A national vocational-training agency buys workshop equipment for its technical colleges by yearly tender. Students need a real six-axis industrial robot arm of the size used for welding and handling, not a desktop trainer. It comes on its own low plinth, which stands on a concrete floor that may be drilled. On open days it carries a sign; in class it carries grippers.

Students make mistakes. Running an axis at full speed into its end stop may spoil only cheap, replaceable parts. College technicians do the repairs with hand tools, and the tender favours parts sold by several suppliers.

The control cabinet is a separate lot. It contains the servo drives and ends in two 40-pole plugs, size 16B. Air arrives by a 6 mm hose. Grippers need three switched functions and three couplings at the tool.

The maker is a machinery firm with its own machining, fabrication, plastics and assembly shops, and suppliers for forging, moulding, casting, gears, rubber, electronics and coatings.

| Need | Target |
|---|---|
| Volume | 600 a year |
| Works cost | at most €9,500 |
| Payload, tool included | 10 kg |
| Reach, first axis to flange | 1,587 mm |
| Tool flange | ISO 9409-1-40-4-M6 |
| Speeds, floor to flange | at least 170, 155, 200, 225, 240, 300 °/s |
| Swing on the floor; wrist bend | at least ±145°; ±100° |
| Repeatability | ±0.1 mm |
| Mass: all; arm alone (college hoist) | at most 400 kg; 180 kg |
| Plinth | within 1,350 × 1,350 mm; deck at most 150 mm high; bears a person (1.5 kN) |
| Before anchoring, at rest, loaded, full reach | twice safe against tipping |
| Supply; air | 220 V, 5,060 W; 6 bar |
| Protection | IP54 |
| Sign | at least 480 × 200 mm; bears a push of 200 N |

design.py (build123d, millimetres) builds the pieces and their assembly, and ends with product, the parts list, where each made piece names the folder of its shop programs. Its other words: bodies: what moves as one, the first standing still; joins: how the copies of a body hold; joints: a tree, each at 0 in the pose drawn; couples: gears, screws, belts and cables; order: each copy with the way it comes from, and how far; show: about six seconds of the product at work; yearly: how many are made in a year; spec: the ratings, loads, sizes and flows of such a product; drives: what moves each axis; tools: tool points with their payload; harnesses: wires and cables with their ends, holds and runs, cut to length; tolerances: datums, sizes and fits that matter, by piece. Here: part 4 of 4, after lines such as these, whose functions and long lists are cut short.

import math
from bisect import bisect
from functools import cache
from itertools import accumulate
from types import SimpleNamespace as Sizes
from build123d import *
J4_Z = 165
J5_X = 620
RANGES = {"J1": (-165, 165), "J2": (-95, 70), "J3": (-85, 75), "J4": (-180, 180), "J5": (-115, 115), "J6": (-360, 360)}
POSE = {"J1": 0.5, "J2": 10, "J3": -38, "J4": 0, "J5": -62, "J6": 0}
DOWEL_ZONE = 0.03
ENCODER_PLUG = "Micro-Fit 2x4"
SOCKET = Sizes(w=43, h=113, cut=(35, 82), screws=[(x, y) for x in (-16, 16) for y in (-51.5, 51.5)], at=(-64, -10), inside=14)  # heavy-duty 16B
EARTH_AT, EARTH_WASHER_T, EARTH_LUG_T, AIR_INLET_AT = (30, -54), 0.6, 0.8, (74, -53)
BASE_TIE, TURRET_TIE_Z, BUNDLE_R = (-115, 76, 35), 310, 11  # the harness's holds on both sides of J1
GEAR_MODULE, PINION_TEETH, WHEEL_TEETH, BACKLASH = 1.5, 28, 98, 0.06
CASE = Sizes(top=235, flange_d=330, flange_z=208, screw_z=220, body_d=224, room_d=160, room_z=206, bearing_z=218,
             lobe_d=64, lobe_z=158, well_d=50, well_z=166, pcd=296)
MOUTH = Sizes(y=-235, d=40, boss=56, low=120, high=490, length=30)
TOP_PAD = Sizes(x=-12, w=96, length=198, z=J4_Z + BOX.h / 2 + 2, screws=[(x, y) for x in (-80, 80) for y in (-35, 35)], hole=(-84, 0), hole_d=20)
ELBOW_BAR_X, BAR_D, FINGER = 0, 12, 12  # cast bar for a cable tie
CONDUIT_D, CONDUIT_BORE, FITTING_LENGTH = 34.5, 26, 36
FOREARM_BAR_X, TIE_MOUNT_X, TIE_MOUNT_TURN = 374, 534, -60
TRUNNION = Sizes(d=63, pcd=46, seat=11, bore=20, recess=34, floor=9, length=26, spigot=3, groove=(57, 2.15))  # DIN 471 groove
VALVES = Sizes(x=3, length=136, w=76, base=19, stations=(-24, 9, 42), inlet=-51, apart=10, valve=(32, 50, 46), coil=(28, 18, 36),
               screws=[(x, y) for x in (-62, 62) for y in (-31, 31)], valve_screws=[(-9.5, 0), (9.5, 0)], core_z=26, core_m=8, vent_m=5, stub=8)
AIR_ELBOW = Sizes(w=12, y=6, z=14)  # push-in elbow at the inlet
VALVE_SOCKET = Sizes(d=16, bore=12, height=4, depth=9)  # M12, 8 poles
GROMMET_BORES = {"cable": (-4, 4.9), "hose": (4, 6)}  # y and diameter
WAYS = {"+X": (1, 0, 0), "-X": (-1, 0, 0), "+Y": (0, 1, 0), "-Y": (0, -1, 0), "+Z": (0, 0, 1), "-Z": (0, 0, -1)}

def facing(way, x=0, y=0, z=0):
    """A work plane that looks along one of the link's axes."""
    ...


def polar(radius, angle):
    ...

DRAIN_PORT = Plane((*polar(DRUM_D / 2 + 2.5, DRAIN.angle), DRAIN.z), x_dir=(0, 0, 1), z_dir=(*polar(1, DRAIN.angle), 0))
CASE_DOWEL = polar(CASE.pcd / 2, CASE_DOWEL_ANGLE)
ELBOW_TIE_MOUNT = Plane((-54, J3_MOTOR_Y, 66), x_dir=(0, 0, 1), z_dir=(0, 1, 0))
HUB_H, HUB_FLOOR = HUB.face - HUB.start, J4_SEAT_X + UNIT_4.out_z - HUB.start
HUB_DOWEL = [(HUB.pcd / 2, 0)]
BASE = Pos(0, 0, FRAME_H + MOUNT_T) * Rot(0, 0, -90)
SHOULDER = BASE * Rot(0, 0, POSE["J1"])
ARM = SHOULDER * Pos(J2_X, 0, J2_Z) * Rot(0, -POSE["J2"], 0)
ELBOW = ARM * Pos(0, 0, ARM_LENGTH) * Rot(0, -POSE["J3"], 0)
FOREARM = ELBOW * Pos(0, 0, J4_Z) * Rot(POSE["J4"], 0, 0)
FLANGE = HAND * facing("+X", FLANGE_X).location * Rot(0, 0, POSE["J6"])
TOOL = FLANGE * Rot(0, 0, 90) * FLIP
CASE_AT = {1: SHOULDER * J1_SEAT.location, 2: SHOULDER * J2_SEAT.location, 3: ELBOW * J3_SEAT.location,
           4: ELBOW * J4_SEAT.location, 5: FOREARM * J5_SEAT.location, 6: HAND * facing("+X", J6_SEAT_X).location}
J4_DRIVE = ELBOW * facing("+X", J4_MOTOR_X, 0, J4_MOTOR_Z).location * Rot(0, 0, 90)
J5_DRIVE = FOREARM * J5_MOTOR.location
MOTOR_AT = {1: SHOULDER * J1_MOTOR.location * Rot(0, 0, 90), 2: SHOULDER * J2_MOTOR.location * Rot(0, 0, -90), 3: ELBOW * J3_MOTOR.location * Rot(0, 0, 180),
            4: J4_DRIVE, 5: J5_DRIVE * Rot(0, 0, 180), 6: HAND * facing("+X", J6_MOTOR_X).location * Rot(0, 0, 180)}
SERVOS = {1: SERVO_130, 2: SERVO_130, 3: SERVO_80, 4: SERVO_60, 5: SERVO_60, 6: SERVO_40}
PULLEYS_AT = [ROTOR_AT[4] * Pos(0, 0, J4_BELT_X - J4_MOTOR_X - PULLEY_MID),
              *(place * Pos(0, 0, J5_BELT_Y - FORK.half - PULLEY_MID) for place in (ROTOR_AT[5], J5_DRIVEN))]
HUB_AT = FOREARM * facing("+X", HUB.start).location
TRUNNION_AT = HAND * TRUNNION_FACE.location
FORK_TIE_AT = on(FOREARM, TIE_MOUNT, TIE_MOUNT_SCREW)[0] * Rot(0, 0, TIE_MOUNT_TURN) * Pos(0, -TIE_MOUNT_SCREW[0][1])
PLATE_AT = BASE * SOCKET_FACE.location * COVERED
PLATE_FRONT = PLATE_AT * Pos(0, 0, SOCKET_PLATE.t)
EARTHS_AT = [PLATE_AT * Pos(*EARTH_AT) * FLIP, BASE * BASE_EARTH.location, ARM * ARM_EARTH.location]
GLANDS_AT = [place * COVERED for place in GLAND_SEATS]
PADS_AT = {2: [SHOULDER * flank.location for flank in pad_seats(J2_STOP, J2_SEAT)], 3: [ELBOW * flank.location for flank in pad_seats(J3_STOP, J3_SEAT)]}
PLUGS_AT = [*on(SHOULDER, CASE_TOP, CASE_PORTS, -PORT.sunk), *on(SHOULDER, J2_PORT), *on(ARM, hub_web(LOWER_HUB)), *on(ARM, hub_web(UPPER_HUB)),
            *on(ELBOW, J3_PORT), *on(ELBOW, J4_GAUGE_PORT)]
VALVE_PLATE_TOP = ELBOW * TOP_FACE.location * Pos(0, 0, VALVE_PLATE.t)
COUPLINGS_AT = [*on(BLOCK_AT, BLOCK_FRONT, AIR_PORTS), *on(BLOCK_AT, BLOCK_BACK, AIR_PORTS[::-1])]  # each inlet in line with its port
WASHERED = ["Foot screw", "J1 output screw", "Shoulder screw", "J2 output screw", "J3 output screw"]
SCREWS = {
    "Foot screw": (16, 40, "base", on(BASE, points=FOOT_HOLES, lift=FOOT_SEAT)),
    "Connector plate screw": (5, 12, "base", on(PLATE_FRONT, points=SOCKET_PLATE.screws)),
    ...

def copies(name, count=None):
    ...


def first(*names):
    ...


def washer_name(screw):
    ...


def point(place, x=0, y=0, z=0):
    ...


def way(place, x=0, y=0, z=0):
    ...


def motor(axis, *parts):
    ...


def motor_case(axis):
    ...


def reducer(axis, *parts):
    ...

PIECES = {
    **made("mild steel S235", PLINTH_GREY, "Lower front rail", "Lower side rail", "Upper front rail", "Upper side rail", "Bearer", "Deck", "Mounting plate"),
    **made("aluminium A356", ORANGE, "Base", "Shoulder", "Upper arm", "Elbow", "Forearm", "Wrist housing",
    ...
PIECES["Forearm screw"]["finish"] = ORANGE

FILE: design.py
BODIES = {
    "base": [],
    "shoulder": [*first("Shoulder", "Gear case", "Tube seal", "Shoulder cover", "Shoulder gasket", "Hatch", "Hatch gasket", "Gland plate", "Conduit fitting",
                        "Gland gasket", "J1 case O-ring", "J2 case O-ring", "J1 reducer case", "J2 reducer case"), *motor_case(1), *motor_case(2),
                 *copies("Large face O-ring", 2), *copies("Large motor seal", 2), *copies("J2 stop pad", 2), *copies("Grease plug", 3),
                 "J1 bearing outer ring-1", "Cable bracket-1", "Dowel 8-3"],
    "upper arm": [*first("Upper arm", "J2 reducer output", "J3 reducer output", "J2 output O-ring", "J3 output O-ring", "Dowel 6"),
                  *copies("Conduit bush", 2), "Dowel 8-2", "Grease plug-4", "Grease plug-5", "Earth washer-3"],
    "elbow": [*first("Elbow", "Elbow side cover", "Elbow side gasket", "Elbow rear cover", "Elbow rear gasket", "J3 reducer case", "J4 reducer case",
                     "J3 case O-ring", "J4 case O-ring", "Small face O-ring", "J4 motor bracket", "J4 belt", "Valve plate", "Grommet", "Valve manifold"),
              *motor_case(3), *motor_case(4), *copies("Valve", 3), *copies("Valve coil", 6), *copies("Pilot silencer", 3),
              "Gland gasket-2", "Gland plate-2", "Conduit fitting-2", "Grease plug-6", "Grease plug-7", "Tie mount-2", "Small motor seal-1",
              *copies("J3 stop pad", 2), *copies("Guide dowel", 2)],
    "forearm": [*first("Forearm", "J4 reducer output", "J4 hub", "J4 sleeve", "Forearm dowel", "Dowel 3", "Belt cover", "Cable cover", "Tie mount",
                       "J5 motor plate", "J5 belt", "J5 reducer case", "J5 bearing outer ring"), *motor_case(5), *copies("Forearm gasket", 2)],
    "wrist": [*first("Wrist housing", "J5 reducer output", "Dowel 4", "Trunnion", "J5 bearing inner ring", "Circlip", "J6 adapter", "J6 reducer case",
                     "J6 case O-ring", "J6 face O-ring", "J6 motor seal", "Wrist cap", "Flange seal", "Wrist grommet"), *motor_case(6)],
    "flange": [*first("Tool flange", "J6 reducer output", "J6 output O-ring", "Tool dowel", "Tool bar", "Air block", "Sign"),
               *copies("Air coupling", 6), "Dowel 3-2"],
    "J1 input": first("J1 reducer input", "J1 wheel", "J1 bearing inner ring"),
    "J1 rotor": [*motor(1, "rotor"), *first("J1 pinion", "Pinion washer")],
    "J2 rotor": [*motor(2, "rotor"), *reducer(2, "input")],
    "J3 rotor": [*motor(3, "rotor"), *reducer(3, "input")],
    "J4 input": first("J4 reducer input", "J4 pulley"),
    "J4 rotor": [*motor(4, "rotor"), "Small pulley-1", "Set screw-1"],
    "J5 input": [*reducer(5, "input"), "Small pulley-3", "Set screw-3"],
    "J5 rotor": [*motor(5, "rotor"), "Small pulley-2", "Set screw-2"],
    "J6 rotor": [*motor(6, "rotor"), *reducer(6, "input")],
}
for screw_name, (_, _, screw_body, _) in SCREWS.items():
    BODIES[screw_body] += copies(screw_name) + [washer_name(copy) for copy in copies(screw_name) if screw_name in WASHERED]


def axis_joint(name, parent, child, place, direction, **clear):
    """clear: where other axes stand so that the sign and its bar pass over this one's whole range."""
    after = {"after": {axis: angle - POSE[axis] for axis, angle in clear.items()}} if clear else {}
    return {"name": name, "type": "hinge", "on": parent, "moves": child, "at": point(place), "axis": way(place, z=direction),
            "range": [end - POSE[name] for end in RANGES[name]], **after}


def spinning(body, parent, place, direction=1):
    return {"name": body, "type": "hinge", "on": parent, "moves": body, "at": point(place), "axis": way(place, z=direction)}


def geared(axis, follower, ratio):
    return {"follows": follower, "drive": f"J{axis}", "ratio": ratio, "between": reducer(axis, "input", "output"), "unit": True}


def drive(axis, rated, peak, speed):
    return {"joint": f"J{axis}", "by": motor(axis, "stator", "rotor"), "rated": rated, "peak": peak, "speed": speed, "brake": True}


def put(names, place, travel):
    """A step along the place's z; a negative travel comes from behind."""
    return {"put": [names] if isinstance(names, str) else names, "from": way(place, z=math.copysign(1, travel)), "travel": abs(travel)}


def tighten(name):
    _, length, _, places = SCREWS[name]
    return put(copies(name), places[0], length + 5)


def bolt(name):
    return [put(copies(washer_name(name), len(SCREWS[name][3])), SCREWS[name][3][0], 20), tighten(name)]


def fit_pads(axis):
    return [put(f"{name}-{k + 1}", place, 50) for k, place in enumerate(PADS_AT[axis]) for name in (f"J{axis} stop pad", f"J{axis} buffer screw")]


def group(name, start, *steps):
    return {"group": name, "steps": [{"put": [start] if isinstance(start, str) else start}, *steps]}


def close(gasket_name, cover_name, screw_name):
    place = SCREWS[screw_name][3][0]
    return [put(gasket_name, place, 80), put(cover_name, place, 80), tighten(screw_name)]


def clocked(*at):
    """A dowel hole that is held close to its pilot."""
    return {"features": [{"at": point(Pos(*at)), "size": "H7", "position": DOWEL_ZONE}]}


TOLERANCES = {"Gear case": clocked(*CASE_DOWEL, CASE.top - 2), "Shoulder": clocked(*CASE_DOWEL, CASE.top + 2), "J4 hub": clocked(*HUB_DOWEL[0], HUB_H - 2)}

LOWER_RAILS = ["Lower front rail-1", "Lower side rail-1", "Lower front rail-2", "Lower side rail-2"]
UPPER_RAILS = [name.replace("Lower", "Upper") for name in LOWER_RAILS]

# "wound": each endless belt is slipped over its pulleys with the motor slid in, then tensioned by the slots
ORDER = [
    {"put": LOWER_RAILS[:1]},
    *[put(name, BASE, 200) for name in [*LOWER_RAILS[1:], *UPPER_RAILS, *copies("Bearer", 2), "Mounting plate-1", "Deck-1"]],
    put(copies("Foot dowel", 2), BASE, 30),
    put(copies("Floor anchor", 4), BASE, 300), put(copies("Anchor washer", 4), BASE, 30), put(copies("Anchor nut", 4), BASE, 30),

    group("J1 motor", motor(1), put("Large motor seal-1", MOTOR_AT[1], 70), put("Large face O-ring-1", MOTOR_AT[1], 70), put("J1 pinion-1", MOTOR_AT[1], 70),
          put("Pinion washer-1", MOTOR_AT[1], 20), tighten("J1 pinion screw, thread lock")),
    group("J1 wheel", "J1 wheel-1", put(first("J1 bearing inner ring", "J1 bearing outer ring"), BASE, 20)),
    group("J1 reducer", reducer(1), put("J1 case O-ring-1", BASE, 60), put("J1 output O-ring-1", BASE, -20),
          put("@J1 wheel", BASE, 30), tighten("J1 wheel screw")),
    group("pedestal", "Base-1", put("Dowel 8-1", BASE, 140), put("Turntable seal-1", BASE, 20), put("Drain plug-1", BASE * DRAIN_PORT.location, 20),
          put("Stop pin-1", BASE, 170), tighten("J1 buffer screw"), put("Stop buffer-1", BASE, 50)),
    group("cable tube", "Cable tube-1", put("Tube liner-1", BASE, 180)),
    group("turret", "Gear case-1", put("Tube seal-1", BASE, 30), put("Dowel 8-3", BASE, 30), put("@J1 reducer", BASE, -100), tighten("J1 case screw"),
          put("@J1 motor", BASE, 100), tighten("J1 motor screw"), put("Cable bracket-1", BASE, 30), tighten("Case bracket screw"),
          put(copies("Grease plug", 2), BASE, 30), put("Shoulder-1", BASE, 250), *bolt("Shoulder screw"),
          put("@pedestal", BASE, -150), *bolt("J1 output screw"),
          put("@cable tube", BASE, -250), put("Base bracket-1", BASE, -100), tighten("Base bracket screw")),
    put("@turret", BASE, 100), *bolt("Foot screw"),

    group("J2 reducer", reducer(2), put("J2 case O-ring-1", CASE_AT[2], -80), put("J2 output O-ring-1", CASE_AT[2], 20)),
    *fit_pads(2), put("@J2 reducer", CASE_AT[2], 150), tighten("J2 case screw"),
    group("J2 motor", motor(2), put("Large motor seal-2", MOTOR_AT[2], 70), put("Large face O-ring-2", MOTOR_AT[2], 70)),
    put("@J2 motor", MOTOR_AT[2], -300), tighten("J2 motor screw"), tighten("J2 gear screw"),
    group("upper arm", "Upper arm-1", put("Conduit bush-1", ARM, -260), put("Conduit bush-2", ARM, 220), put(["Dowel 8-2", "Dowel 6-1"], CASE_AT[2], -80)),
    put("@upper arm", CASE_AT[2], 120), *bolt("J2 output screw"),

    group("J4 motor", motor(4), put("J4 motor bracket-1", J4_DRIVE, 80), tighten("J4 motor screw"),
          put("Small pulley-1", J4_DRIVE, 40), put("Set screw-1", PULLEYS_AT[0] * facing("+X").location, 10)),
    group("J4 reducer", reducer(4), put("J4 case O-ring-1", CASE_AT[4], -50), put("J4 pulley-1", CASE_AT[4], -30), tighten("J4 pulley screw")),
    group("J3 reducer", reducer(3), put("J3 case O-ring-1", CASE_AT[3], -90), put("J3 output O-ring-1", CASE_AT[3], 20)),
    group("J3 motor", motor(3), put("Small motor seal-1", MOTOR_AT[3], 50), put("Small face O-ring-1", MOTOR_AT[3], 50)),
    group("elbow", "Elbow-1", *fit_pads(3), put(copies("Guide dowel", 2), MOTOR_AT[3], -130),
          {"put": ["@J4 motor"], "path": [way(ELBOW, y=6), way(ELBOW, x=-26), way(ELBOW, z=-44), way(ELBOW, y=140)]},
          tighten("J4 bracket screw, thread lock"), put("@J4 reducer", CASE_AT[4], 90), tighten("J4 case screw"), {"put": ["J4 belt-1"], "in_place": "wound"},
          put("@J3 reducer", CASE_AT[3], 100), tighten("J3 case screw"), put("@J3 motor", MOTOR_AT[3], -200), tighten("J3 motor screw"),
          tighten("J3 gear screw")),
    put("@elbow", CASE_AT[3], -120), *bolt("J3 output screw"),

    put("J4 hub-1", HUB_AT, 30), put("Dowel 3-1", HUB_AT, 30), tighten("J4 output screw"),
    put("J4 sleeve-1", HUB_AT, 110), put("Forearm dowel-1", HUB_AT, 20),
    put("Forearm-1", HUB_AT, 40), *[{"put": [name], "path": [way(place, z=24), way(HUB_AT, *polar(60, (k + 0.5) * 30))]}
                                   for k, (name, place) in enumerate(zip(copies("Forearm screw"), SCREWS["Forearm screw"][3]))],
    group("wrist", "Wrist housing-1", put("Dowel 4-1", CASE_AT[5], -20)),
    {"put": ["@wrist"], "path": [way(FOREARM, y=-2), way(FOREARM, x=150)]},
    put(reducer(5), CASE_AT[5], -60), tighten("J5 case screw"), put(copies("J5 output screw"), CASE_AT[5], 110),
    group("J5 motor", motor(5), put("J5 motor plate-1", J5_DRIVE, 40), tighten("J5 motor screw"),
          put("Small pulley-2", J5_DRIVE, 40), put("Set screw-2", PULLEYS_AT[1] * facing("+X").location, 10)),
    put("@J5 motor", J5_DRIVE, 130), tighten("J5 plate screw"),
    put("Small pulley-3", J5_DRIVE, 40), put("Set screw-3", PULLEYS_AT[2] * facing("+X").location, 10), {"put": ["J5 belt-1"], "in_place": "wound"},

    group("J6 reducer", reducer(6), put("J6 case O-ring-1", FLANGE, -30)),
    group("J6 drive", motor(6), put("J6 motor seal-1", FLANGE, 40), put("J6 face O-ring-1", FLANGE, 40), put("J6 adapter-1", FLANGE, 40),
          tighten("J6 motor screw"), put("@J6 reducer", FLANGE, 40), tighten("J6 cam screw")),
    put("@J6 drive", FLANGE, 120), put("Wrist cap-1", FLANGE, 40), tighten("J6 case screw"),
    group("trunnion", "Trunnion-1", put(first("J5 bearing inner ring", "J5 bearing outer ring"), TRUNNION_AT, 40), put("Circlip-1", TRUNNION_AT, 20)),
    put("@trunnion", TRUNNION_AT, 50), tighten("Trunnion screw"), put("Wrist grommet-1", TRUNNION_AT, 30),
    group("tool flange", "Tool flange-1", put("Tool dowel-1", FLANGE, 20), put("Dowel 3-2", FLANGE, -20)),
    put("Flange seal-1", FLANGE, 20), put("J6 output O-ring-1", FLANGE, 20), put("@tool flange", FLANGE, 25), tighten("J6 output screw"),

    *close("Gland gasket-1", "Gland plate-1", "Shoulder gland screw"), put("Conduit fitting-1", GLANDS_AT[0], 80),
    *close("Gland gasket-2", "Gland plate-2", "Elbow gland screw"), put("Conduit fitting-2", GLANDS_AT[1], 80),
    put("Tie mount-1", TRUNNION_AT, 20), tighten("Tie mount screw"), put("Tie mount-2", MOTOR_AT[3], -130), tighten("Elbow tie screw"),
    put("Valve plate-1", ELBOW, 30), tighten("Valve plate screw"), put("Grommet-1", ELBOW, 20),
    put(["Valve manifold-1", *copies("Valve", 3), *copies("Valve coil", 6), *copies("Pilot silencer", 3)], ELBOW, 30),
    tighten("Valve screw"), tighten("Manifold screw"),
    put("Earth washer-2", EARTHS_AT[1], 110), tighten("Base earth screw"), put("Earth washer-3", EARTHS_AT[2], 60), tighten("Arm earth screw"),
    # The earth nut is tightened only when the harness's lug lies under it
    group("connector plate", "Connector plate-1", put(copies("Heavy-duty socket", 2), PLATE_AT, 40), tighten("Socket screw"),
          put("Air inlet-1", PLATE_AT, 30), put("Air inlet nut-1", PLATE_AT, -30), tighten("Earth screw"), put("Earth washer-1", PLATE_AT, -30),
          put("Earth nut-1", PLATE_AT, -30), put(copies("Standoff", 4), PLATE_AT, -20), put("Battery board-1", PLATE_AT, -20), tighten("Board screw")),
    *close("Connector gasket-1", "@connector plate", "Connector plate screw"),

    *[put(f"Grease plug-{k + 1}", PLUGS_AT[k], 30) for k in range(2, 7)],
    *close("Shoulder gasket-1", "Shoulder cover-1", "Shoulder cover screw"),
    *close("Hatch gasket-1", "Hatch-1", "Hatch screw, thread lock"),
    *close("Elbow side gasket-1", "Elbow side cover-1", "Elbow side screw"),
    *close("Elbow rear gasket-1", "Elbow rear cover-1", "Elbow rear screw"),
    *close("Forearm gasket-1", "Belt cover-1", "Belt cover screw"),
    *close("Forearm gasket-2", "Cable cover-1", "Cable cover screw"),

    group("tool", "Air block-1", put(copies("Air coupling", 3), TOOL * facing("+X").location, 20),
          put(copies("Air coupling", 6)[3:], TOOL * facing("-X").location, 20),
          put("Tool bar-1", TOOL, 60), put("Sign-1", TOOL, 20), tighten("Sign screw")),
    put("@tool", FLANGE, 20), tighten("Tool screw"),
]

# Supplies, all but the battery from the controller's cabinet (220 V single phase, 5.06 kVA), whose stop button cuts the drives and drops the brakes:
#   drives 1 to 6, 220 V three-phase, socket 1: U, V, W and PE to each motor, at the currents of PHASES
#   24 V, 3 A, socket 1: a switched pair to each brake
#   5 V, 0.9 A, socket 2: a screened supply pair and a screened RS-485 pair to each encoder; both screens go to a pin of their axis
#   24 V, 0.3 A, socket 2: six outputs and their common to the valve coils
#   3.6 V, 0.3 mA, battery board: a screened pair to each encoder; its screen joins the others in the encoder's plug and is open at the board
#   earth: connector plate, base and upper arm by wires of their own; every other link by the PE of its motors, as large as their phases
# J1 to J3 peak at 13, 18 and 14 A for under a second, through contacts that bear 16 and 20 A without end; their brake wires are as large as those contacts ask
PHASES = {1: ("AWG16", 6), 2: ("AWG16", 6), 3: ("AWG16", 5), 4: ("AWG20", 1.6), 5: ("AWG20", 1.6), 6: ("AWG20", 1.1)}
BRAKES = {1: ("AWG16", 0.8), 2: ("AWG16", 0.8), 3: ("AWG16", 0.55), 4: ("AWG24", 0.3), 5: ("AWG24", 0.3), 6: ("AWG24", 0.25)}
MANIFOLD_TOP = VALVE_PLATE_TOP * Pos(VALVES.x + VALVES.inlet, 0, VALVES.base)


def motor_end(axis, plug, side):
    servo, place = SERVOS[axis], MOTOR_AT[axis]
    part = "encoder" if -servo.socket[1] > servo.stator + servo.brake else "brake"
    return {"on": motor(axis, part)[0], "by": plug, "at": point(place, servo.socket[0], side * servo.apart, servo.socket[1]),
            "out": way(place, x=1), "row": way(place, z=1)}


def socket_end(k):
    return {"on": "Connector plate-1", "drawn": f"Heavy-duty socket-{k + 1}", "by": "heavy-duty 40", "amps": 16, "keyed": "coding pins",
            "at": point(PLATE_AT, SOCKET.at[k], 0, -SOCKET.inside), "out": way(PLATE_AT, z=-1), "row": way(PLATE_AT, y=1)}


def earth_end(screw, place, **out):
    return {"on": screw, "by": "ring M5", "at": point(place, z=EARTH_WASHER_T), "out": way(place, **out), "row": way(place, z=1)}


def hold(how, name, place, at, along):
    return {how: name, "at": point(place, *at), "along": way(place, *WAYS[along])}


def led(place, *points):
    return [point(place, *p) for p in points]


def sleeved(*via):
    return {"via": list(via), "cover": "braid"}


def inline(body, place, plug, at, out, row, mates):
    return {"body": body, "by": plug, "at": point(place, *at), "out": way(place, *WAYS[out]), "row": way(place, *WAYS[row]), "mates": mates}


def motor_wires(axis, start, end):
    """Three phases, earth and the brake pair; start and end are each a plug and the number of its pins before them."""
    (size, amps), (brake, brake_amps) = PHASES[axis], BRAKES[axis]
    leads = [(f"U{axis}", size, "red", amps), (f"V{axis}", size, "white", amps), (f"W{axis}", size, "black", amps), ("PE", size, "green-yellow", 0),
             (f"BRAKE{axis}", brake, "brown", brake_amps), ("0V", brake, "blue", brake_amps)]
    return [[net, *(f"{plug}.{before + k}" for plug, before in (start, end)), f"{gauge} PTFE flex 600 V {colour}", load]
            for k, (net, gauge, colour, load) in enumerate(leads, 1)]


def pair(start, end, *cores):
    return {"kind": "1x2x0.14 FEP twisted pair screened torsion robot cable", "d": 2.5, "from": start, "to": end,
            "cores": [[net, str(a), str(b), colour, amps] for net, a, b, colour, amps in cores]}


def encoder_pairs(axis, start, end, battery=True):
    """Supply, data and battery pairs on the pins of an encoder; their screens meet on pin 5."""
    screen = f"SCREEN{axis}"
    pairs = [[("+5V", 1, "red", 0.15), ("GND", 2, "black", 0.15), (screen, 5, "grey", 0)],
             [(f"SD{axis}+", 3, "blue", 0.02), (f"SD{axis}-", 4, "white", 0.02), (screen, 5, "grey", 0)],
             [(f"BAT{axis}", 7, "orange", 0), ("GND", 8, "brown", 0)]]
    return [pair(start[0], end[0], *((net, start[1] + pin, end[1] + pin, *rest) for net, pin, *rest in cores)) for cores in pairs[:2 + battery]]


# The forearm parts from the arm at two plug pairs behind the elbow's rear cover, and the wrist from the forearm at two under the cable cover
MOTOR_PLUGS = {**{axis: (f"motor{axis}", 0) for axis in (1, 2, 3, 4)}, 5: ("elbow power", 0), 6: ("elbow power", 6)}
ENCODER_PLUGS = {**{axis: (f"encoder{axis}", 0) for axis in (1, 2, 3, 4)}, 5: ("elbow signal", 0), 6: ("elbow signal", 8)}
ELBOW_PAIRS = {"elbow power": ("Micro-Fit 2x6", (-62, 18, 172)), "elbow signal": ("Micro-Fit 2x8", (-62, 32, 172))}
FORK_PAIRS = {"fork power": ("Micro-Fit 2x3", (478, -66, 10)), "fork signal": (ENCODER_PLUG, (478, -66, 27))}
VALVE_CORES = list(enumerate(zip([*(f"Y{k + 1}" for k in range(6)), "0V"], ["white", "brown", "green", "yellow", "grey", "pink", "blue"]), 1))


def motor_ends(*axes):
    return {f"{name}{axis}": motor_end(axis, plug, side) for axis in axes for name, plug, side in (("motor", SERVOS[axis].plug, -1), ("encoder", ENCODER_PLUG, 1))}


ARM_HARNESS = {
    "name": "Arm", "after": "Manifold screw-1",
    "ends": {
        "power": socket_end(0), "signal": socket_end(1), "battery": {"board": "Battery board-1", "ref": "J1"},
        "earth": earth_end("Earth screw-1", EARTHS_AT[0], x=-1), "base earth": earth_end("Base earth screw-1", EARTHS_AT[1], x=-1),
        "arm earth": earth_end("Arm earth screw-1", EARTHS_AT[2], y=1),
        "air": {"on": "Air inlet-1", "by": "fitting", "at": point(PLATE_FRONT, *AIR_INLET_AT, -16), "out": way(PLATE_AT, z=-1)},
        **motor_ends(1, 2, 3, 4),
        **{name: inline("elbow", ELBOW, plug, at, "-X", "+Z", f"Forearm.{name}") for name, (plug, at) in ELBOW_PAIRS.items()},
        "jacket": {"body": "elbow", "by": "strip", "at": point(ELBOW, -94, -10, 192), "along": way(ELBOW, z=1)},
        "valves": {"on": "Valve manifold-1", "by": "M12 8", "at": point(MANIFOLD_TOP, 0, -VALVES.apart, VALVE_SOCKET.height),
                   "out": way(ELBOW, z=1), "exit": way(ELBOW, x=-1)},
        "valve air": {"on": "Valve manifold-1", "by": "fitting", "at": point(MANIFOLD_TOP, -AIR_ELBOW.w / 2, AIR_ELBOW.y, AIR_ELBOW.z), "out": way(ELBOW, x=-1)},
    },
    "holds": {
        "base": hold("tie", "Base bracket-1", BASE, BASE_TIE, "+X"),
        "turret": hold("tie", "Cable bracket-1", SHOULDER, (0, 0, TURRET_TIE_Z), "+Z"),
        "lower gland": hold("by", "Conduit fitting-1", GLANDS_AT[0], (0, 0, 30), "+Z"),
        "lower mouth": hold("by", "Conduit bush-1", ARM, (0, MOUTH.y, MOUTH.low + MOUTH.length / 2), "+Z"),
        "upper mouth": hold("by", "Conduit bush-2", ARM, (0, MOUTH.y, MOUTH.high + MOUTH.length / 2), "+Z"),
        "upper gland": hold("by", "Conduit fitting-2", GLANDS_AT[1], (0, 0, 30), "-Z"),
        "cheek": hold("tie", "Tie mount-2", ELBOW * ELBOW_TIE_MOUNT.location, (0, 0, 10), "-X"),
        **{f"{name} grommet": hold("by", "Grommet-1", VALVE_PLATE_TOP * Pos(*TOP_PAD.hole), (0, y, -2), "+Z") for name, (y, _) in GROMMET_BORES.items()},
    },
    "runs": [
        sleeved("power", 190, *led(BASE, (-168, 66, 95), (-155, 74, 48)), "base"),
        sleeved("signal", 210, *led(BASE, (-166, 20, 95), (-155, 68, 45)), "base"),
        sleeved("battery", 230, *led(BASE, (-165, -30, 75), (-160, 55, 42)), "base"),
        ["earth", 220, *led(BASE, (-195, 15, 62), (-160, 62, 40)), "base"],
        ["base earth", 190, *led(BASE, (-135, -10, 88), (-155, 55, 45)), "base"],
        ["air", 245, *led(BASE, (-168, -50, 58), (-160, 50, 38)), "base"],
        # Over J1 the wires lie loose and greased: 240 mm on the axis and a slack loop in the base. The pairs, the thickest wires, bear 720 degrees a metre
        ["base", 510, *led(BASE, (-45, 84, 28), (8, 66, 24), (8, 20, 34), (0, 0, 80), (0, 0, 235)), "turret"],
        sleeved("turret", 230, *led(SHOULDER, (4, -40, 355), (50, -78, 390), (85, -74, 403)), "motor1"),
        ["turret", 210, *led(SHOULDER, (4, -40, 352), (50, -78, 380)), "encoder1"],
        sleeved("turret", 380, *led(SHOULDER, (10, 50, 355), (110, 76, 395), (200, 70, 440), (210, 112, 446)), "motor2"),
        ["turret", 405, *led(SHOULDER, (10, 50, 350), (120, 76, 385), (210, 60, 432), (230, 108, 446)), "encoder2"],
        ["turret", 185, *led(SHOULDER, (4, -24, 348), (25, -68, 354)), "lower gland"],
        {"via": ["lower gland", 555, *led(SHOULDER, (90, -270, 352), (190, -310, 410), (228, -255, 540)), "lower mouth", 373,
                 "upper mouth", 570, *led(ARM, (-5, -250, 620), (-40, -335, 720)), *led(ELBOW, (-72, -240, J4_Z)), "upper gland"],
         "cover": f"conduit {CONDUIT_BORE}"},
        ["lower mouth", 190, *led(ARM, (0, -222, 80)), "arm earth"],
        sleeved("upper gland", 190, *led(ELBOW, (-66, -34, 145)), "cheek"),
        sleeved("cheek", 190, *led(ELBOW, (-56, -10, 28), (-58, 82, 12)), "motor3"),
        ["cheek", 210, *led(ELBOW, (-58, -10, 15), (-58, 80, -10)), "encoder3"],
        ["upper gland", 165, *led(ELBOW, (-55, -10, 165), (-20, 9, 148)), "motor4"],
        ["upper gland", 160, *led(ELBOW, (-60, -25, 170), (-22, -9, 155)), "encoder4"],
        ["upper gland", 110, *led(ELBOW, (-84, -30, 168)), "jacket", 46, "cable grommet", 65, "valves"],
        ["upper gland", 160, *led(ELBOW, (-88, -12, 182)), "hose grommet", 52, "valve air"],
        ["upper gland", 175, *led(ELBOW, (-85, -35, 160), (-108, -2, 162)), "elbow power"],
        ["upper gland", 190, *led(ELBOW, (-85, -35, 160), (-114, 6, 162)), "elbow signal"],
    ],
    "wires": [*(wire for axis, end in MOTOR_PLUGS.items() for wire in motor_wires(axis, ("power", 6 * axis - 6), end)),
              ["PE", "power.40", "earth.1", "2.5 mm2 flex green-yellow"], ["PE", "power.39", "base earth.1", "2.5 mm2 flex green-yellow"],
              ["PE", "power.38", "arm earth.1", "2.5 mm2 PTFE flex green-yellow"],
              *([net, f"signal.{30 + pin}", f"jacket.{pin}", f"AWG24 PTFE flex {colour}", 0.15] for pin, (net, colour) in VALVE_CORES)],
    "cables": [*(cable for axis, end in ENCODER_PLUGS.items() for cable in encoder_pairs(axis, ("signal", 5 * axis - 5), end, battery=False)),
               *(pair("battery", plug, (f"BAT{axis}", 2 * axis - 1, before + 7, "orange", 0), ("GND", 2 * axis, before + 8, "brown", 0))
                 for axis, (plug, before) in ENCODER_PLUGS.items()),
               {"kind": "8x0.14 robot cable", "d": 4.9, "from": "jacket", "to": "valves",
                "cores": [[net, str(pin), str(pin), colour, 0.15] for pin, (net, colour) in VALVE_CORES]},
               {"kind": "black PU hose 6x4", "d": 6, "from": "air", "to": "valve air"}],
}

FOREARM_HARNESS = {
    "name": "Forearm", "after": "Manifold screw-1",
    "ends": {
        **{name: inline("elbow", ELBOW, plug, at, "+X", "+Z", f"Arm.{name}") for name, (plug, at) in ELBOW_PAIRS.items()},
        **motor_ends(5),
        **{name: inline("forearm", FOREARM, plug, at, "-X", "+Z", f"Wrist.{name}") for name, (plug, at) in FORK_PAIRS.items()},
    },
    "holds": {
        "elbow": hold("tie", "Elbow-1", ELBOW, (ELBOW_BAR_X + FINGER, 0, J4_Z), "+X"),
        "forearm": hold("tie", "Forearm-1", FOREARM, (FOREARM_BAR_X + FINGER, 0, 0), "+X"),
    },
    "runs": [
        ["elbow power", 80, "elbow", 385, *led(ELBOW, (100, 0, J4_Z), (180, 0, J4_Z)), "forearm", 95, "motor5"],
        ["elbow signal", 85, "elbow"],
        ["forearm", 95, "encoder5"],
        ["forearm", 130, *led(FOREARM, (420, -30, -6), (445, -62, 6)), "fork power"],
        ["forearm", 130, *led(FOREARM, (420, -30, 20), (445, -62, 26)), "fork signal"],
    ],
    "wires": [*motor_wires(5, MOTOR_PLUGS[5], ("motor5", 0)), *motor_wires(6, MOTOR_PLUGS[6], ("fork power", 0))],
    "cables": [*encoder_pairs(5, ENCODER_PLUGS[5], ("encoder5", 0)), *encoder_pairs(6, ENCODER_PLUGS[6], ("fork signal", 0))],
}

# From the tie on the fork the wires sweep loose and greased in one wide bow onto the J5 axis, and twist along its whole length
J5_LOOP = [(J5_X - 64, -75, -20), (J5_X - 30, -81, -16), (J5_X - 9, -70, -5)]

WRIST_HARNESS = {
    "name": "Wrist", "after": "J6 case screw-1",
    "ends": {**{name: inline("forearm", FOREARM, plug, at, "+X", "+Z", f"Forearm.{name}") for name, (plug, at) in FORK_PAIRS.items()}, **motor_ends(6)},
    "holds": {
        "fork": {**hold("tie", "Tie mount-1", FORK_TIE_AT, (0, 0, 9), "+X"), "after": "Tie mount screw-1"},
        "trunnion": {**hold("by", "Wrist grommet-1", TRUNNION_AT, (0, 0, TRUNNION.floor - 2), "-Z"), "after": "Wrist grommet-1"},
    },
    "runs": [["fork power", 46, "fork", 144, *led(FOREARM, *J5_LOOP), "trunnion", 15.5, "motor6"], ["fork signal", 48, "fork"], ["trunnion", 15, "encoder6"]],
    "wires": motor_wires(6, ("fork power", 0), ("motor6", 0)),
    "cables": encoder_pairs(6, ("fork signal", 0), ("encoder6", 0)),
}

HARNESSES = [ARM_HARNESS, FOREARM_HARNESS, WRIST_HARNESS]

product = {
    "name": "Six-axis industrial robot arm, 10 kg, 1587 mm reach, on a plinth",
    "yearly": 600,
    "pieces": PIECES,
    "bodies": BODIES,
    "joins": [
        # the plinth is MAG welded
        *[[a, b, "weld"] for tier in (LOWER_RAILS, UPPER_RAILS) for a, b in zip(tier, tier[1:] + tier[:1])],
        *[[a, b, "weld"] for a, b in zip(UPPER_RAILS, LOWER_RAILS)],
        *[[bearer, name, "weld"] for bearer in copies("Bearer", 2) for name in [*LOWER_RAILS[::2], *UPPER_RAILS[::2], "Mounting plate-1"]],
        *[["Deck-1", name, "weld"] for name in [*UPPER_RAILS, "Mounting plate-1"]],
        # Dowels (m6 in H7) and lip seals are drawn at their nominal sizes, without their oversize
        *[[a, b, "press"] for a, b in (
            ("Cable tube-1", "Base-1"), ("Tube seal-1", "Gear case-1"), ("Flange seal-1", "Wrist cap-1"), ("J4 sleeve-1", "J4 hub-1"),
            ("Conduit bush-1", "Upper arm-1"), ("Conduit bush-2", "Upper arm-1"), ("Grommet-1", "Valve plate-1"), ("J5 bearing inner ring-1", "Trunnion-1"),
            ("Dowel 8-3", "Gear case-1"), ("Dowel 3-1", "J4 hub-1"), ("Dowel 4-1", "Wrist housing-1"), ("Tool dowel-1", "Tool flange-1"),
            ("Dowel 3-2", "Tool flange-1"), ("Foot dowel-1", "Mounting plate-1"), ("Foot dowel-2", "Mounting plate-1"),
            ("Dowel 8-1", "Base-1"), ("Dowel 8-2", "Upper arm-1"), ("Dowel 6-1", "Upper arm-1"), ("Guide dowel-1", "Elbow-1"), ("Guide dowel-2", "Elbow-1"),
            ("Tube liner-1", "Cable tube-1"), ("Stop buffer-1", "Stop pin-1"), ("Turntable seal-1", "Base-1"), ("Wrist grommet-1", "Trunnion-1"),
            ("J1 bearing inner ring-1", "J1 wheel-1"), ("Large motor seal-1", *motor(1, "stator")), ("Large motor seal-2", *motor(2, "stator")),
            ("Small motor seal-1", *motor(3, "stator")), ("J6 motor seal-1", *motor(6, "stator")))],
        ["J4 sleeve-1", "J4 hub-1", "snap"], ["Tube liner-1", "Cable tube-1", "snap"],
    ],
    "joints": [
        axis_joint("J1", "base", "shoulder", CASE_AT[1], -1),
        axis_joint("J2", "shoulder", "upper arm", CASE_AT[2], 1, J3=70),
        axis_joint("J3", "upper arm", "elbow", CASE_AT[3], 1, J5=0),
        axis_joint("J4", "elbow", "forearm", CASE_AT[4], 1),
        axis_joint("J5", "forearm", "wrist", CASE_AT[5], 1, J6=90),
        axis_joint("J6", "wrist", "flange", CASE_AT[6], 1, J5=0),
        spinning("J1 input", "shoulder", CASE_AT[1], -1), spinning("J1 rotor", "shoulder", MOTOR_AT[1], -1),
        spinning("J2 rotor", "shoulder", MOTOR_AT[2]),
        spinning("J3 rotor", "elbow", MOTOR_AT[3]),
        spinning("J4 input", "elbow", CASE_AT[4]), spinning("J4 rotor", "elbow", MOTOR_AT[4]),
        spinning("J5 input", "forearm", CASE_AT[5]), spinning("J5 rotor", "forearm", MOTOR_AT[5], -1),
        spinning("J6 rotor", "wrist", MOTOR_AT[6]),
    ],
    "couples": [
        geared(1, "J1 input", -32.54),
        {"follows": "J1 rotor", "drive": "J1 input", "ratio": -WHEEL_TEETH / PINION_TEETH, "between": first("J1 pinion", "J1 wheel")},
        geared(2, "J2 rotor", 121),
        geared(3, "J3 rotor", -81),
        geared(4, "J4 input", -50),
        {"follows": "J4 rotor", "drive": "J4 input", "between": first("Small pulley", "J4 pulley"), "belt": "J4 belt-1"},
        geared(5, "J5 input", -80),
        {"follows": "J5 rotor", "drive": "J5 input", "between": ["Small pulley-2", "Small pulley-3"], "belt": "J5 belt-1"},
        geared(6, "J6 rotor", -80),
    ],
    # The lesser of the reducer's rating and motor torque x ratio x efficiency (0.85 cycloidal, 0.7 strain wave); motors peak at three times rated.
    "drives": [drive(1, 490, 1225, 190), drive(2, 585, 1750, 173), drive(3, 218, 612, 223), drive(4, 39, 98, 254), drive(5, 34, 74, 270), drive(6, 18, 43, 342)],
    "tools": [{"on": "Tool flange-1", "at": point(FLANGE), "payload_kg": 10}],
    "tolerances": TOLERANCES,
    "harnesses": HARNESSES,
    "order": ORDER,
    "show": [
        {"move": {"J1": -55, "J2": -25, "J3": 55, "J4": 0, "J5": -30, "J6": 55}, "seconds": 1.3},
        {"move": {"J4": 35}, "seconds": 0.6},
        {"move": {"J4": -35}, "seconds": 0.8},
        {"move": {"J1": 60, "J2": -45, "J3": 35, "J4": 0, "J5": 10, "J6": -60}, "seconds": 1.6},
        {"move": {"J1": 20, "J2": -30, "J3": 85, "J5": -45, "J6": -20}, "seconds": 1.1},
        {"move": {"J1": 0, "J2": 0, "J3": 0, "J5": 0, "J6": 0}, "seconds": 1.3},
    ],
    # watts: the cabinet's 5.06 kVA. ip: the whole arm; the joints are sealed and every cover has a gasket.
    # flows: the self-sealing couplings and valve outlets are drawn open; hoses join them only when a gripper is fitted
    "spec": {"grams": 326000, "volts": 220, "watts": 5060, "ip": 54,
             "flows": [{"of": "air", "bar": 6, "in": point(COUPLINGS_AT[3], z=10), "out": point(COUPLINGS_AT[0], z=10), "bore": 4}]},
}
